Hand-over after visiting a tool distributor that supplies joinery colleges and furniture workshops

They want a folding wooden carpenter's rule, 36 inches long when open. Their users carry it all day, set its end against the work and read at the edge. They expect to take 20,000 a year.

What they asked for:

- Overall length right within 1 mm, and every mark within 0.5 mm of its true distance from the end.
- Sixteenths of an inch from end to end along one edge of one face. The marks must outlast years of rubbing.
- It comes straight by itself when opened, with no setting by eye. The reading edge is then straight within 1 mm.
- One broad face lies flat on the work, with nothing on it standing up by more than 0.2 mm.
- Folded, it fits the rule pocket on their work trousers: at most 270 mm long, 45 mm wide and 12 mm thick.
- At most 130 g.
- Every joint stays where it is left, against the rule's own weight, yet moves with less than 1 N at the end.
- People lean on an open rule while they hold it near the middle. A push of 5 N at its end, against the stop of any joint, must do no harm.
- About 30 openings a day for five years, moving between heated workshops and damp sites, in sweaty hands.

The maker is a mid-sized hand-tool firm. It has moulding, turning, die casting, presswork, woodworking, grinding, wire forming, milling and finishing, with outside suppliers for plating, heat treatment, springs, fasteners and printed or etched marking.

## Design

**What the pocket and the push at the end demand**

The pocket sets the number of legs. Three would be 914.4 / 3 = 305 mm long, over the 270 mm limit. Four are 228.6 mm.

The 5 N push sets the joints. At the middle joint it makes 5 × 0.457 = 2.3 N m; at a joint one leg from the end, 5 × 0.229 = 1.14 N m.

**Fitting four legs into the pocket**

1. *Two legs abreast, two deep.* The middle joint swings in the plane of the rule; the two others, the knuckles, fold the end legs over.
   - Four legs stacked could be 45 × 3 mm each. Their stiffness across the face goes with 45 × 3³ = 1,215, against 19.05 × 4.86³ = 2,187 for the legs chosen.
   - Four abreast could be 11.25 × 12 mm, but are only half as stiff in the plane of the reading edge.
   - Either needs about 86 g of wood, which leaves only 44 g for the joints and the ends.

2. *Maple legs, 19.05 × 4.86 mm.* Maple is hard and close-grained, so fine marks cut cleanly. The thickness is that of the middle joint's stack: 3.04 mm between two plates of 0.91 mm.

**A middle joint that stays put and stops straight**

3. *A brass fork round a brass disc.* Wood lapped on wood, even in 6 mm legs, would have 3 mm a side, and its friction would change with damp. Instead, two head plates on the near leg grip a mid-plate that belongs to the far leg. The mid-plate turns on a 4 mm steel pivot, riveted flush into the head plates. Two hollow plates on the far leg pass round the heads' 12.5 mm radius with 0.2 mm to spare.

4. *Friction by riveting.* The pivot is set to 0.3 N m, about three times the moment of one half held on edge. That is 0.3 / 0.457 = 0.66 N at the end, with the end leg unfolded.

5. *Brass shoulders as the open stop.* They meet about 16 mm from the pivot; the wood stands back. The pivot's 0.03 mm play, 0.015 mm either way, is worth 0.015 × 457 / 16 = 0.43 mm at the end.

6. *Rivets spread in a triangle.* The far tongue has three 2 mm rivets. At 5 N the worst carries about 87 N on 2 × 3.04 mm of wood, or 14 MPa; maple bears roughly 50 MPa under a thin pin. The mid-plate's lug fills the end of this leg and has two rivets of its own.

**Shutting when the wood has swollen**

7. *Seam edges eased near the pivot.* Wood 0.1 mm proud at 19 mm from the pivot would hold the ends 0.1 × 457 / 19 = 2.4 mm apart. The inner legs' seam edges therefore fall away by 0.2 mm over the last 200 mm, and the halves shut at the knuckles.

8. *Three locating pins across the seam.* They keep the halves level in the pocket. Their sockets allow 0.75 mm either way along the leg, where folding doubles the joints' errors, but only 0.15 mm through the thickness.

**Knuckles in less than 5 mm of wood**

9. *Thin plates in saw slots.* A screwed butt hinge would have about 5 mm of wood for its screws and no clamped stack to set friction. Four brass plates in the inner leg interleave with three of nickel silver in the outer one, as unlike metals gall less. Each is 0.76 mm thick and reaches 16 mm into a 0.72 mm slot, which grips it.

10. *Axis 0.15 mm above the face.* The folded legs clear each other at the hinge, and the tip lands on the arch plate. The 5 mm barrel is on the reading side, so the back lies flat. When open, the leg ends butt under the barrel.

11. *A riveted 2 mm steel pivot.* It is tight in the inner plates and free in the outer ones. It is set to 0.08 N m, nearly four times the moment of the end leg's weight, or 0.08 / 0.229 = 0.35 N at the end.

12. *Two cross pins in each leg at each knuckle.* They stand 8.5 mm apart, so friction puts 0.08 / 0.0085 = 9.4 N on each. They are 0.05 mm tight in wood and plates, which removes shake.

**Marks and ends that wear**

13. *V-cut marks, 0.3 mm deep.* Printing would rub off. The back has eighths, in the wood alone. On the face the brass is marked too, or the scale would have gaps of 3.2 in at the middle joint and 5/16 in at each end.
   - The line where the brass shoulders meet is the 18 in mark, and the gap between each tip's inner edge and the wood, once filled, is the mark 5/16 in from its end.
   - The cutter lifts over the rivet heads, as these are only 0.35 mm deep. Every mark is still whole for 2 mm from the edge.
   - A solid black paint stick, rubbed in and wiped off, darkens the marks and doesn't run into the joints.

14. *Folded brass tips, 0.61 mm thick.* The metal counts in the length, so the zero is brass and not end grain. Under the marks 0.31 mm is left.

**Making 20,000 a year**

- Legs: slats routed, marked, shellacked and then slotted. The grain runs lengthwise, and each leg is marked in the set-up that cuts its ends.
- Head and hollow plates: pierced and blanked from strip, with corners rounded 0.5 mm for the punch.
- Mid-plate: blanked; bearing reamed, rivet holes drilled.
- Knuckle plates: blanked to one outline for both metals.
- Tips: progressive die; the wood's nose is eased round the inside bends. One blank serves both ends, as the marks are cut last.
- Washers: turned from free-cutting brass, as their length spaces the plates.
- Pivots, rivets and pins: headed or cut from wire. The cross pins get a fine straight knurl.
- Bought in: wood, strip, rod, wire, shellac, paint sticks and wax. No finished parts.

**Assembly**

1. Rivet the mid-plate between the hollow plates, add the head plates and rivet the centre pivot to its friction.
2. Stack and rivet each knuckle.
3. Push each knuckle into its two legs. Clamp them straight with ends butted, drill wood and plates together, and drive the cross pins.
4. Rivet on the tips; drive the locating pins into the near half.
5. Lay the halves together and slide the middle joint onto both tongues.
6. Open it to its stop, clamp the halves to a straightedge at 36 inches, drill through the plates' holes and rivet. Errors of the blanked shoulders then stay out of the edge.
7. Dress the brass flush. In the same jig, cut the marks in the face plates and tips, and stone off the burr.
8. Fill all the marks; when they are dry, wax, and check friction.

**Check against the brief**

The springs in the joints, the middle joint's lower friction, rustproof pivots, stronger cross pins and the numerals are not yet in the model that follows. All hold up its release, and so do the buyer's answers to the two questions below.

- Length within 1 mm: to be tested. Nominal 4 × 228.6 = 914.4 mm, set by the jig.
- Marks within 0.5 mm: to be tested; estimated 0.35 mm out if all errors add.
- Sixteenths from end to end: missed. There are none at 9 and 27 in and one mark either side. The barrels leave no room for them on this face: can the buyer do without three marks at each knuckle, or read the sixteenths on the back, which has room but lies on the work?
- Marks that last: to be tested.
- Straight by itself, within 1 mm: to be tested; the pivot's play uses 0.43 mm.
- Flat face within 0.2 mm: to be tested; it depends on dressing by hand.
- Folded size: met, 243.6 × 38.1 × 10.02 mm, disc and barrels included, against 270 × 45 × 12 mm.
- Mass: met, 115 g against 130 g.
- Joints hold, under 1 N: missed when the open rule is held by one end leg with its face down, as the other three legs put about 0.28 N m on a knuckle set to 0.08. Friction to hold that would need 0.28 / 0.229 = 1.2 N at the end, so the buyer must say whether holding by an inner leg is enough. Missed too when the middle joint is opened with the end legs folded: 0.3 / 0.229 = 1.3 N, so it must be set below 0.229 N m. Otherwise to be tested; riveting sets it.
- 5 N at the end: to be tested. The knuckles are the weak place: the cross pins may start to yield at about 6.5 N, by estimate. If the rule is held by one end leg and pushed at the other end, the farther knuckle has three times the lever, so about 2 N may be enough; stronger cross pins must be worked out before release.
- Five years' use, dry and damp: missed. The solid riveted stacks have almost no spring, so wear or cold slackens them until they are peened again. They need dished head plates and, in each knuckle, a spring washer in place of part of each spacing washer, as the inner plates are fast on the pivot and pass no spring force on; this is one more pressed part; the spring force is still to be worked out, and the whole to be tested. Damp and sweat will rust the bare steel pivots, so a rustproof metal that can still be riveted must be chosen.
- 20,000 a year: to be tested; jig drilling, hand dressing and the marking of the brass set the pace.

Trade-offs accepted:

- The middle joint rubs brass on brass and relies on wax.
- The wood between the inner legs' middle slots is only 0.8 mm thick.
- Each tip has one rivet.
- In the seam the brass stands just under 0.1 mm proud of the eased wood.
- Numerals are still to be designed: their height, and their place among the inch marks, the rivets and the plates' edges.

design.py (build123d, millimetres) builds the pieces and their assembly, and ends with product, the parts list, where each made piece names the folder of its shop programs. Its other words: bodies: what moves as one, the first standing still; joins: how the copies of a body hold; joints: a tree, each at 0 in the pose drawn; holds_by: the pair that keeps a setting, or hand, or load; stops: copies that meet at the end of a range; order: each copy with the way it comes from, and how far; show: about six seconds of the product at work; yearly: how many are made in a year; spec: the ratings, loads, sizes and flows of such a product.

FILE: design.py
"""Three-foot, four-fold carpenter's rule, half open: knuckles straight, arch joint shut."""
from functools import cache
from math import degrees, radians, sqrt, tan

from build123d import *


INCH = 25.4
NEAR, FAR = -1, 1                       # the halves lie on either side of the seam, y = 0
WOOD = "maple"
SHELLAC = "#dc9f66 varnished maple"     # amber shellac gives the wood its tan
UPRIGHT = (Align.CENTER, Align.CENTER, Align.MIN)

# Legs
LEG_INCHES = 9
LEG = LEG_INCHES * INCH
WIDTH = 3 / 4 * INCH
PLATE_T = 0.91                          # stock gauge of the head and hollow plates
MID_T = 3.04                            # stock gauge of the mid-plate
THICK = MID_T + 2 * PLATE_T
ROOM = 0.2                              # between wood and the edges of the brass, so that neither bottoms

# Graduation, cut with a V-point in the wood and, on the face, in the dressed brass; standard: inch scale, zero at the end of the tip
FACE_DIVISIONS = 16
BACK_DIVISIONS = 8
V_ANGLE = 60
TICK_DEPTH, LINE_DEPTH = 0.3, 0.2
EDGE_LINE, SEAM_LINE = 6, 2.8           # gauge lines, from the measuring edge and from the seam
TICK_LENGTHS = {1: WIDTH - SEAM_LINE, 2: 7.5, 4: EDGE_LINE, 8: 4.5, 16: 3}
LINES_Y = (0, SEAM_LINE, WIDTH - EDGE_LINE)     # the first one breaks the seam's edge

# Arch joint; its pivot is the origin
DISC_R = 12.5
DISC_PLAY, DISC_WOOD_PLAY = 0.2, 0.5    # round the disc, in brass and in wood
ARCH_X, ARCH_R = 26, 13.2               # crown of the arch from the shoulder, and its radius
TAIL_L, TAIL_R = 40.5, 8
CORNER_R = 0.5                          # a punch has no sharp corners
SEAM_PLAY = 0.1                         # the brass stands back from the seam, so that the wood shuts first
SEAM_EASE, SEAM_EASE_L = 0.2, 200       # an inner leg's seam edge falls away toward the pivot, so that the halves shut at the knuckles
PIVOT_HEAD = 5
PIVOT_HOLE, PIVOT_PLAY = 4, 0.03        # as set, in the reamed mid-plate
LUG_L, LUG_HEEL = 19, 8                 # of the lug, along the seam and along the measuring edge
LUG_SLANT, LUG_BEND_R = 23.5, 6.5       # where its 45 degree back would meet the seam
LUG_CORNER_R = 0.6
TONGUE_EASE = 0.5                       # leads the tongue in between the plates

# Arch rivets. The joint is opened to its stop and both halves are clamped to a straightedge; only then is the wood
# drilled, through the plates' holes, so that errors of the blanked shoulders and the pivot's play stay out of the edge
RIVET_HOLE, RIVET_HEAD = 2, 2.7         # a set rivet has swollen to fill its holes
RIVET_INSET = 3.5                       # from the plates' edges
RIVET_ROW = WIDTH - RIVET_INSET
LUG_RIVETS = [(-RIVET_INSET, RIVET_ROW), (-RIVET_ROW, RIVET_INSET)]
TONGUE_RIVETS = [(-23.5, 5.5), (-13.5, RIVET_ROW), (-33.5, RIVET_ROW)]
HEAD_RIVETS = TONGUE_RIVETS + [(-6, RIVET_ROW)]
HOLLOW_RIVETS = TONGUE_RIVETS + LUG_RIVETS

# Knuckles
EYE_RISE = 0.15                         # of the axis over the face, so that the fold doesn't bind at the hinge
AXIS_Z = THICK + EYE_RISE
FOLD = 180 + degrees(2 * EYE_RISE / LEG)        # where the tip lands on the arch plate
BARREL_D = 5
COVE_R = 2.8                            # clears the barrel
KNUCKLE_T, KNUCKLE_L = 0.76, 16
KNUCKLE_CORNER_R = 0.4
SLOT_W, SLOT_LEAD = 0.72, 0.4           # a 21-gauge slitting saw, so that the slots grip the plates, and the lead-in at each mouth
KNUCKLE_D, KNUCKLE_HEAD = 2, 3.8        # the pivot is drawn wire; its tail for this head is half a diameter long
KNUCKLE_FIT = 0.02                      # driven tight in the inner plates' reamed eyes, free in the outer ones
INNER_EYE, OUTER_EYE = KNUCKLE_D - KNUCKLE_FIT, KNUCKLE_D + KNUCKLE_FIT
WASHER_L, END_WASHER_L = 3.1, 3.5       # the barrel ends short of the seam and of the measuring edge
INNER_PLATES = [WIDTH / 2 + k for k in (-3 * KNUCKLE_T - WASHER_L, -KNUCKLE_T, KNUCKLE_T, 3 * KNUCKLE_T + WASHER_L)]
OUTER_PLATES = [WIDTH / 2 + k * (2 * KNUCKLE_T + WASHER_L) for k in (-1, 0, 1)]
WASHERS = [WIDTH / 2 + k * (3 * KNUCKLE_T + WASHER_L) / 2 for k in (-1, 1)]
BARREL_L = 7 * KNUCKLE_T + 2 * WASHER_L + 2 * END_WASHER_L

# Cross pins. The legs are clamped straight on the knuckle, ends butted and the barrel centred on the butt; wood and
# plates are drilled together under the wire's size, and the waxed pins are driven in flush from the measuring edge
CROSS_PIN_D, CROSS_PIN_HEAD = 1.7, 2.3  # hard-drawn wire; a fine straight knurl takes up the drill's scatter
CROSS_PIN_HOLE = CROSS_PIN_D - 0.05     # tight in wood and plates alike, but too little to split the wood
CROSS_PIN_L = 18.5                      # the point stays under the seam edge when the wood shrinks
CROSS_PIN_POINT, CROSS_PIN_TAPER = 1.3, 1
CROSS_PINS = (5, 13.5)                  # from the knuckle's axis

# Locating pins, driven into the near half; their tapers find the chamfered sockets of the far half. These are oblong:
# they keep the halves level, and leave room along the leg for the errors of the joints, which folding doubles
INNER_LOCATORS, OUTER_LOCATORS = (-105.5, 23 - LEG), (-23,)
LOCATOR_D, LOCATOR_IN, LOCATOR_OUT = 1.5, 5.5, 3
LOCATOR_GRIP, LOCATOR_POINT, LOCATOR_TAPER = 0.1, 0.8, 1
SOCKET_L, SOCKET_W, SOCKET_DEPTH, SOCKET_LEAD = 3, 1.8, 3.5, 0.4
NICK_D, NICK_DEPTH, NICK_Y = INCH / 16, 0.5, 0.5        # round nick in the face over each socket

# Tips
TIP_L = 5 / 16 * INCH
CHEEK_L = TIP_L - ROOM
TIP_T, TIP_BEND_R = 0.61, 0.5
TIP_RIVET = 4.5                         # from the end


def tick_length(k, divisions):
    """Length of the k-th mark after a whole inch."""
    return next(length for part, length in TICK_LENGTHS.items() if k * part % divisions == 0)


def vee(depth):
    """Section of an engraved line under a face at height 0."""
    half = depth * tan(radians(V_ANGLE / 2))
    return [(-half, 0), (0, -depth), (half, 0)]


@cache
def ticks(divisions):
    """The marks along a leg's measuring edge, under a face at z = 0."""
    marks = range(1, LEG_INCHES * divisions)
    with BuildPart() as grooves:
        for reach in {tick_length(k, divisions) for k in marks}:
            with BuildSketch(Plane.XZ.offset(-WIDTH - ROOM)):       # starts clear of the edge
                with Locations([(-k * INCH / divisions, 0) for k in marks if tick_length(k, divisions) == reach]):
                    Polygon(*vee(TICK_DEPTH), align=None)
            extrude(amount=reach + ROOM)
    return grooves.part


@cache
def slat():
    """A leg's slat, graduated on both faces; the seam is at y = 0."""
    with BuildPart() as lines:
        with BuildSketch(Plane.YZ):
            with Locations([(y, 0) for y in LINES_Y]):
                Polygon(*vee(LINE_DEPTH), align=None)
        extrude(amount=-LEG)
    with BuildPart() as wood:
        Box(LEG, WIDTH, THICK, align=(Align.MAX, Align.MIN, Align.MIN))
        add([Pos(Z=THICK) * lines.part, lines.part.mirror(Plane.XY)], mode=Mode.SUBTRACT)
        add([Pos(Z=THICK) * ticks(FACE_DIVISIONS), ticks(BACK_DIVISIONS).mirror(Plane.XY)], mode=Mode.SUBTRACT)
    return wood.part


def tail(room=0):
    """Half of the arch: the outline of a plate's tail, or, with room, of its rebate."""
    with BuildSketch() as outline:
        Rectangle(TAIL_L + room, WIDTH + TAIL_R, align=(Align.MAX, Align.MIN))
        with Locations((-ARCH_X - ARCH_R, 0)):
            Circle(ARCH_R - room, mode=Mode.SUBTRACT)
        fillet(outline.vertices().group_by(Axis.X)[0].sort_by(Axis.Y)[0], TAIL_R + room)
        Rectangle(TAIL_L + room, WIDTH, align=(Align.MAX, Align.MIN), mode=Mode.INTERSECT)
    return outline.sketch


def lug(room=0):
    """Outline of the mid-plate's lug, or, with room, of its bay in the far tongue, whose end butts on the lug's heel."""
    back, slant, front = LUG_L + room, LUG_SLANT + room * sqrt(2), room - ROOM
    with BuildSketch() as outline:
        Polygon((front, -front), (front, WIDTH), (-LUG_HEEL, WIDTH), (-LUG_HEEL, slant - LUG_HEEL), (-back, slant - back), (-back, -front), align=None)
        fillet(outline.vertices().group_by(Axis.X)[0].sort_by(Axis.Y)[-1], LUG_BEND_R)
    return outline.sketch


def corners(outline):
    """The vertices at which the outline in a sketch builder turns sharply."""
    def ways(v):
        return [e % end for e in outline.edges() for end in (0, 1) if (e @ end - v.center()).length < 1e-5]
    return [v for v in outline.vertices() if ways(v)[0].cross(ways(v)[1]).length > 0.1]


def knuckle_end(plates):
    """What is cut from a leg that runs from the knuckle toward +x: cove, slots and pin holes."""
    flank, floor = SLOT_W / 2, KNUCKLE_L + ROOM
    with BuildPart() as cut:
        with BuildSketch(Plane.XZ):
            with Locations((0, AXIS_Z)):
                Circle(COVE_R)
        extrude(amount=-WIDTH)
        with BuildSketch():
            with Locations([(0, y) for y in plates]):
                Polygon((0, -flank - SLOT_LEAD), (SLOT_LEAD, -flank), (floor, -flank), (floor, flank), (0, flank), align=None)
        extrude(amount=THICK)
        with Locations([Pos(x, WIDTH, THICK / 2) * Rot(X=90) for x in CROSS_PINS]):
            Cylinder(CROSS_PIN_HOLE / 2, WIDTH, align=UPRIGHT)
            Cone(CROSS_PIN_HEAD / 2, CROSS_PIN_HOLE / 2, (CROSS_PIN_HEAD - CROSS_PIN_HOLE) / 2, align=UPRIGHT)
    return cut.part


def locator_holes(side, places):
    """The holes in the seam edge: pins are tight in the near half, and slide into sockets of the far one."""
    mouths = [Pos(x, 0, THICK / 2) * Rot(X=-90) for x in places]
    with BuildPart() as cut:
        if side == NEAR:
            with Locations(mouths):
                Cylinder((LOCATOR_D - LOCATOR_GRIP) / 2, LOCATOR_IN, align=UPRIGHT)
        else:
            with BuildSketch(*mouths):
                SlotOverall(SOCKET_L, SOCKET_W)
            extrude(amount=SOCKET_DEPTH)
            with BuildSketch(*mouths):
                SlotOverall(SOCKET_L + 2 * SOCKET_LEAD, SOCKET_W + 2 * SOCKET_LEAD)
            extrude(amount=SOCKET_LEAD, taper=45)
            with Locations([(x, NICK_Y, THICK) for x in places]):
                Cylinder(NICK_D / 2, 2 * NICK_DEPTH)
    return cut.part


def tongue(side):
    """Where an inner leg's tongue ends, and its rivets; the brass shoulders are the stop."""
    return (-ROOM, HEAD_RIVETS) if side == NEAR else (-LUG_HEEL, TONGUE_RIVETS)


def make_inner_leg(side):
    end, rivets = tongue(side)
    with BuildPart() as leg:
        add(slat())
        with BuildSketch(Plane.YZ.offset(-SEAM_EASE_L)):
            Rectangle(2 * SEAM_EASE, THICK, align=(Align.MAX, Align.MIN))
            with Locations(Pos(Y=THICK), Rot(Z=180)):
                Polygon(*vee(LINE_DEPTH), align=None)
        extrude(amount=SEAM_EASE_L, dir=(SEAM_EASE_L, SEAM_EASE, 0), mode=Mode.SUBTRACT)
        with BuildSketch(Plane.XY, Plane.XY.offset(THICK - PLATE_T)):
            add(tail(ROOM))
        extrude(amount=PLATE_T, mode=Mode.SUBTRACT)
        split(bisect_by=Plane.YZ.offset(end), keep=Keep.BOTTOM)
        with BuildSketch(Plane.XZ):
            with Locations(Pos(end, THICK - PLATE_T), Pos(end, PLATE_T) * Rot(Z=180)):
                Polygon(*vee(TONGUE_EASE), align=None)
        extrude(amount=-WIDTH, mode=Mode.SUBTRACT)
        if side == NEAR:
            Hole(DISC_R + DISC_WOOD_PLAY)
        else:
            extrude(lug(ROOM), THICK, dir=(0, 0, 1), mode=Mode.SUBTRACT)
        with Locations(rivets):
            Hole(RIVET_HOLE / 2)
        add(Pos(X=-LEG) * knuckle_end(INNER_PLATES), mode=Mode.SUBTRACT)
        add(locator_holes(side, INNER_LOCATORS), mode=Mode.SUBTRACT)
        if side == NEAR:
            mirror(about=Plane.XZ, mode=Mode.REPLACE)
    return leg.part


def make_outer_leg(side):
    ease = TIP_BEND_R / tan(radians(V_ANGLE / 2))       # the nose clears the tip's bends
    rebate = [(TIP_L, 0), (TIP_L, TIP_T), (TIP_T + TIP_BEND_R, TIP_T), (TIP_T, TIP_T + ease)]
    with BuildPart() as leg:
        add(slat())
        with BuildSketch(Plane.XZ):
            with Locations((-LEG, 0)):
                Polygon((0, 0), *rebate, *[(x, THICK - z) for x, z in rebate[::-1]], (0, THICK), align=None)
        extrude(amount=-WIDTH, mode=Mode.SUBTRACT)
        with Locations((TIP_RIVET - LEG, WIDTH / 2)):
            Hole(RIVET_HOLE / 2)
        add(knuckle_end(OUTER_PLATES).mirror(Plane.YZ), mode=Mode.SUBTRACT)
        add(locator_holes(side, OUTER_LOCATORS), mode=Mode.SUBTRACT)
        if side == NEAR:
            mirror(about=Plane.XZ, mode=Mode.REPLACE)
    return leg.part


def arch_outline(head):
    with BuildSketch() as outline:
        add(tail())
        Rectangle(2 * TAIL_L, 2 * SEAM_PLAY, mode=Mode.SUBTRACT)
        if head:
            Circle(DISC_R)
        else:
            Circle(DISC_R + DISC_PLAY, mode=Mode.SUBTRACT)
        fillet(corners(outline), CORNER_R)
    return outline.sketch


def arch_holes(head):
    """Place, diameter and countersink of each hole in a head or hollow plate."""
    rivets = [(at, RIVET_HOLE, RIVET_HEAD) for at in (HEAD_RIVETS if head else HOLLOW_RIVETS)]
    return [((0, 0), PIVOT_HOLE, PIVOT_HEAD)] + rivets if head else rivets


def make_arch_plate(head, down):
    """A head or hollow plate, with its measuring edge at +y; the two of a pair are countersunk from opposite sides, and the face's is marked."""
    outside = Rot(X=180) if down else Pos(Z=PLATE_T)
    with BuildPart() as plate:
        extrude(arch_outline(head), PLATE_T, dir=(0, 0, 1))
        if head == down:                # true of the two face plates
            marks = ticks(FACE_DIVISIONS)
            add(marks.mirror(Plane.XY) if down else Pos(Z=PLATE_T) * marks, mode=Mode.SUBTRACT)
        for at, d, sink in arch_holes(head):
            with Locations(Pos(*at) * outside):
                CounterSinkHole(d / 2, sink / 2, counter_sink_angle=90)
    return plate.part


def mid_outline():
    # A disc with a short lug that fills the leg's end from seam to measuring edge
    with BuildSketch() as outline:
        add(lug())
        Circle(DISC_R)
        fillet(corners(outline), LUG_CORNER_R)
    return outline.sketch


def make_mid_plate():
    """The disc that turns between the head plates; its lug is riveted between the hollow plates."""
    with BuildPart() as plate:
        extrude(mid_outline(), MID_T, dir=(0, 0, 1))
        Hole(PIVOT_HOLE / 2)
        with Locations(LUG_RIVETS):
            Hole(RIVET_HOLE / 2)
    return plate.part


def knuckle_outline():
    with BuildSketch() as outline:
        with Locations((0, -AXIS_Z)):
            Rectangle(KNUCKLE_L, THICK, align=(Align.MIN, Align.MIN))
        Circle(BARREL_D / 2)
        fillet(corners(outline), KNUCKLE_CORNER_R)
    return outline.sketch


def make_knuckle_plate(eye):
    with BuildPart() as plate:
        extrude(knuckle_outline(), KNUCKLE_T, dir=(0, 0, 1))
        Hole(eye / 2)
        with Locations([(x, THICK / 2 - AXIS_Z) for x in CROSS_PINS]):
            Hole(CROSS_PIN_HOLE / 2)
    return plate.part


def make_washer():
    with BuildPart() as washer:
        Cylinder(BARREL_D / 2, WASHER_L)
        Hole(KNUCKLE_D / 2)
    return washer.part


def make_end_washer():
    """Its outer end, at z = 0, is countersunk for the pivot's head."""
    with BuildPart() as washer:
        Cylinder(BARREL_D / 2, END_WASHER_L, align=(Align.CENTER, Align.CENTER, Align.MAX))
        CounterSinkHole(KNUCKLE_D / 2, KNUCKLE_HEAD / 2, counter_sink_angle=90)
    return washer.part


def make_rivet(d, head, length):
    """A rivet or pivot as set: flush in a 90 degree countersink at each end."""
    r, cone = d / 2, (head - d) / 2
    with BuildPart() as rivet:
        with BuildSketch(Plane.XZ):
            Polygon((0, 0), (head / 2, 0), (r, cone), (r, length - cone), (head / 2, length), (0, length), align=None)
        revolve(axis=Axis.Z)
    return rivet.part


def cross_pin_profile():
    r, head = CROSS_PIN_D / 2, CROSS_PIN_HEAD / 2
    return [(0, 0), (CROSS_PIN_POINT / 2, 0), (r, CROSS_PIN_TAPER), (r, CROSS_PIN_L - head + r), (head, CROSS_PIN_L), (0, CROSS_PIN_L)]


def make_cross_pin():
    with BuildPart() as pin:
        with BuildSketch(Plane.XZ):
            Polygon(*cross_pin_profile(), align=None)
        revolve(axis=Axis.Z)
    return pin.part


def locator_profile():
    r, point, length = LOCATOR_D / 2, LOCATOR_POINT / 2, LOCATOR_IN + LOCATOR_OUT
    return [(0, 0), (point, 0), (r, LOCATOR_TAPER), (r, length - LOCATOR_TAPER), (point, length), (0, length)]


def make_locating_pin():
    with BuildPart() as pin:
        with BuildSketch(Plane.XZ):
            Polygon(*locator_profile(), align=None)
        revolve(axis=Axis.Z)
    return pin.part


def make_tip(side):
    """A channel over the leg's end, marked on the face; its outside, at x = 0, is the rule's zero."""
    with BuildPart() as tip:
        with BuildSketch(Plane.XZ) as section:
            Rectangle(CHEEK_L, THICK, align=(Align.MIN, Align.CENTER))
            fillet(section.vertices().group_by(Axis.X)[0], TIP_BEND_R + TIP_T)
            with Locations((TIP_T, 0)):
                RectangleRounded(2 * TIP_L, THICK - 2 * TIP_T, TIP_BEND_R, align=(Align.MIN, Align.CENTER), mode=Mode.SUBTRACT)
        extrude(amount=WIDTH / 2, both=True)
        with Locations(Pos(TIP_RIVET, 0, THICK / 2), Pos(TIP_RIVET, 0, -THICK / 2) * Rot(X=180)):
            CounterSinkHole(RIVET_HOLE / 2, RIVET_HEAD / 2, counter_sink_angle=90)
        add(Pos(LEG, -WIDTH / 2, THICK / 2) * ticks(FACE_DIVISIONS), mode=Mode.SUBTRACT)
        if side == NEAR:
            mirror(about=Plane.XZ, mode=Mode.REPLACE)
    return tip.part


if __name__ == "__main__":
    SIDES = (NEAR, FAR)
    TO_NEAR, TO_FAR, FLIP = Rot(X=90), Rot(X=-90), Rot(X=180)
    inner_plate, outer_plate = make_knuckle_plate(INNER_EYE), make_knuckle_plate(OUTER_EYE)
    washer, end_washer, locating_pin = make_washer(), make_end_washer(), make_locating_pin()
    knuckle_pivot = make_rivet(KNUCKLE_D, KNUCKLE_HEAD, BARREL_L)
    rivet, cross_pin = make_rivet(RIVET_HOLE, RIVET_HEAD, THICK), make_cross_pin()

    def on_axis(y):
        return Pos(-LEG, y, AXIS_Z)

    assembly = Compound(children=[
        Pos() * make_inner_leg(NEAR),  # Near inner leg-1
        Pos() * make_inner_leg(FAR),  # Far inner leg-1
        Pos(X=-LEG) * make_outer_leg(NEAR),  # Near outer leg-1
        Pos(X=-LEG) * make_outer_leg(FAR),  # Far outer leg-1
        Pos(Z=THICK) * FLIP * make_arch_plate(head=True, down=True),  # Face head plate-1
        Pos(Z=PLATE_T) * FLIP * make_arch_plate(head=True, down=False),  # Back head plate-1
        Pos(Z=THICK - PLATE_T) * make_arch_plate(head=False, down=False),  # Face hollow plate-1
        Pos() * make_arch_plate(head=False, down=True),  # Back hollow plate-1
        Pos(Z=PLATE_T) * make_mid_plate(),  # Mid-plate-1
        Pos() * make_rivet(PIVOT_HOLE - PIVOT_PLAY, PIVOT_HEAD, THICK),  # Centre pivot-1
        *[Pos(x, NEAR * y) * rivet for x, y in HEAD_RIVETS],  # Rivet
        *[Pos(x, FAR * y) * rivet for x, y in HOLLOW_RIVETS],  # Rivet
        *[Pos(TIP_RIVET - 2 * LEG, s * WIDTH / 2) * rivet for s in SIDES],  # Rivet
        Pos(-2 * LEG, NEAR * WIDTH / 2, THICK / 2) * make_tip(NEAR),  # Near tip-1
        Pos(-2 * LEG, FAR * WIDTH / 2, THICK / 2) * make_tip(FAR),  # Far tip-1
        *[on_axis(s * y + KNUCKLE_T / 2) * TO_NEAR * inner_plate for s in SIDES for y in INNER_PLATES],  # Inner knuckle plate
        *[on_axis(s * y - KNUCKLE_T / 2) * Rot(Z=180) * TO_NEAR * outer_plate for s in SIDES for y in OUTER_PLATES],  # Outer knuckle plate
        *[on_axis(s * y) * TO_FAR * washer for s in SIDES for y in WASHERS],  # Washer
        *[on_axis(s * (WIDTH + k * BARREL_L) / 2) * Rot(X=-90 * s * k) * end_washer for s in SIDES for k in (-1, 1)],  # End washer
        *[on_axis(s * (WIDTH - BARREL_L) / 2) * Rot(X=-90 * s) * knuckle_pivot for s in SIDES],  # Knuckle pivot
        *[Pos(k * x - LEG, s * (WIDTH - CROSS_PIN_L), THICK / 2) * Rot(X=-90 * s) * cross_pin for s in SIDES for k in (1, -1) for x in CROSS_PINS],  # Cross pin
        *[Pos(x, -LOCATOR_IN, THICK / 2) * TO_FAR * locating_pin for x in (*INNER_LOCATORS, OUTER_LOCATORS[0] - LEG)],  # Locating pin
    ])


def copies(name, first, count):
    return [f"{name}-{first + k}" for k in range(count)]

def half(n, name, side, plates, rivets, locators):
    """Bodies, joins and steps of assembly of one half of the rule; n counts the halves from 0."""
    inner, outer, tip, tip_rivet, pivot = f"{name} inner leg-1", f"{name} outer leg-1", f"{name} tip-1", f"Rivet-{n + 10}", f"Knuckle pivot-{n + 1}"
    i, o = copies("Inner knuckle plate", 4 * n + 1, 4), copies("Outer knuckle plate", 3 * n + 1, 3)
    w, e, pins = copies("Washer", 2 * n + 1, 2), copies("End washer", 2 * n + 1, 2), copies("Cross pin", 4 * n + 1, 4)
    # The washers are only clamped in the stack and may turn with either leg; they count to the inner one
    bodies = {f"{name} inner": [inner, *plates, *rivets, *i, *w, *e, pivot, *pins[:2], *locators[:2]],
              f"{name} outer": [outer, tip, tip_rivet, *o, *pins[2:], *locators[2:]]}
    joins = [[r, p, "stake"] for r in rivets for p in (plates[0], plates[-1])]
    joins += [[tip_rivet, tip, "stake"], *[[pivot, x, "stake"] for x in e], *[[pivot, x, "press"] for x in i]]
    legs = (inner, inner, outer, outer)
    joins += [[p, leg, "press"] for p, leg in (*zip(pins, legs), *zip(locators, legs))]
    joins += [[p, x, "press"] for p, leaves in zip(pins, (i, i, o, o)) for x in leaves]
    edge, seam = ({"from": [0, way, 0], "travel": 25} for way in (side, -side))
    stack = [i[0], o[0], w[0], i[1], o[1], i[2], w[1], o[2], i[3], e[1], pivot]
    knuckle = {"group": f"{name} knuckle", "steps": [{"put": [e[0]]}, *[{"put": [x], **edge} for x in stack]]}
    steps = [{"put": [inner]}, {"put": [f"@{name} knuckle"], **LEFT}, {"put": [outer], **LEFT}, {"put": pins, **edge},
             {"put": [tip], **LEFT}, {"put": [tip_rivet], **ABOVE}]
    return bodies, joins, knuckle, steps + [{"put": locators, **seam}] * bool(locators)


ABOVE, BELOW, LEFT = ({"from": way, "travel": 25} for way in ([0, 0, 1], [0, 0, -1], [-1, 0, 0]))
near_bodies, near_joins, near_knuckle, near_steps = half(
    0, "Near", NEAR, ["Back head plate-1", "Face head plate-1"], copies("Rivet", 1, 4), copies("Locating pin", 1, 3))
far_bodies, far_joins, far_knuckle, far_steps = half(
    1, "Far", FAR, ["Back hollow plate-1", "Mid-plate-1", "Face hollow plate-1"], copies("Rivet", 5, 5), [])
arch_joint = {"group": "arch joint", "steps": [
    {"put": ["Back hollow plate-1"]}, {"put": ["Mid-plate-1"], **ABOVE}, {"put": ["Face hollow plate-1"], **ABOVE},
    {"put": copies("Rivet", 8, 2), **ABOVE}, {"put": ["Back head plate-1"], **BELOW}, {"put": ["Face head plate-1"], **ABOVE},
    {"put": ["Centre pivot-1"], **ABOVE}]}

def piece(name, material, finish, **more):
    return {name: {"folder": name.lower().replace(" ", "_").replace("-", "_"), "material": material, "finish": finish, **more}}


def knuckle_joint(name, side, n):
    """Riveted until it turns at 0.08 N m, nearly four times the moment of the outer leg's weight; peening resets it."""
    return {"name": f"{name.lower()} knuckle", "type": "hinge", "on": f"{name} inner", "moves": f"{name} outer",
            "at": [-LEG, side * WIDTH / 2, AXIS_Z], "axis": [0, 1, 0], "range": [0, FOLD], "after": {"arch": 1},
            "holds_by": [f"Inner knuckle plate-{4 * n + 2}", f"Outer knuckle plate-{3 * n + 2}"]}


product = {
    "name": "Three-foot four-fold rule",
    "yearly": 20000,
    "pieces": {
        **piece("Near inner leg", WOOD, SHELLAC), **piece("Far inner leg", WOOD, SHELLAC),
        **piece("Near outer leg", WOOD, SHELLAC), **piece("Far outer leg", WOOD, SHELLAC),
        **piece("Face head plate", "brass C260", "brass"), **piece("Back head plate", "brass C260", "brass"),
        **piece("Face hollow plate", "brass C260", "brass"), **piece("Back hollow plate", "brass C260", "brass"),
        **piece("Mid-plate", "brass C260", "brass"),
        **piece("Centre pivot", "cold-heading steel C10C", "steel", set=True),
        **piece("Rivet", "brass C260", "brass", set=True),
        **piece("Near tip", "brass C260", "brass"), **piece("Far tip", "brass C260", "brass"),
        **piece("Inner knuckle plate", "brass C260", "brass"),
        **piece("Outer knuckle plate", "nickel silver", "nickel silver"),
        **piece("Washer", "brass C360", "brass"), **piece("End washer", "brass C360", "brass"),
        **piece("Knuckle pivot", "cold-heading steel C10C", "steel", set=True),
        **piece("Cross pin", "brass C260", "brass"), **piece("Locating pin", "brass C260", "brass"),
    },
    "bodies": {**near_bodies, **far_bodies},
    "joins": [*near_joins, *far_joins, ["Centre pivot-1", "Face head plate-1", "stake"], ["Centre pivot-1", "Back head plate-1", "stake"]],
    "joints": [
        # Riveted until it turns at 0.3 N m, three times the moment of one half held on edge; peening resets it
        {"name": "arch", "type": "hinge", "on": "Near inner", "moves": "Far inner", "at": [0, 0, THICK / 2], "axis": [0, 0, -1],
         "range": [0, 180], "holds_by": ["Face head plate-1", "Mid-plate-1"]},
        knuckle_joint("Near", NEAR, 0), knuckle_joint("Far", FAR, 1)],
    "stops": [
        {"joint": "arch", "at": 0, "between": ["Far inner leg-1", "Near inner leg-1"]},
        {"joint": "arch", "at": 180, "between": ["Face hollow plate-1", "Face head plate-1"]},
        {"joint": "near knuckle", "at": 0, "between": ["Near outer leg-1", "Near inner leg-1"]},
        {"joint": "far knuckle", "at": 0, "between": ["Far outer leg-1", "Far inner leg-1"]},
        {"joint": "near knuckle", "at": FOLD, "between": ["Near tip-1", "Face head plate-1"]},
        {"joint": "far knuckle", "at": FOLD, "between": ["Far tip-1", "Face hollow plate-1"]}],
    # The riveted arch joint slides onto both tongues; it is opened in the jig for drilling and riveting, and listed shut
    "order": [arch_joint, near_knuckle, far_knuckle, {"group": "far half", "steps": far_steps}, *near_steps,
              {"put": ["@far half"], "from": [0, 1, 0], "travel": 10}, {"put": ["@arch joint"], "from": [1, 0, 0], "travel": 50},
              {"put": copies("Rivet", 1, 7), **ABOVE}],
    "show": [
        {"move": {"near knuckle": 180, "far knuckle": 180}, "seconds": 1.3},
        {"move": {"near knuckle": 0, "far knuckle": 0}, "seconds": 1.3},
        {"move": {"arch": 180}, "seconds": 2},
        {"move": {"arch": 0}, "seconds": 1.6}],
    "spec": {"size": [2 * LEG + DISC_R, 2 * WIDTH, AXIS_Z + BARREL_D / 2], "grams": 115},
}
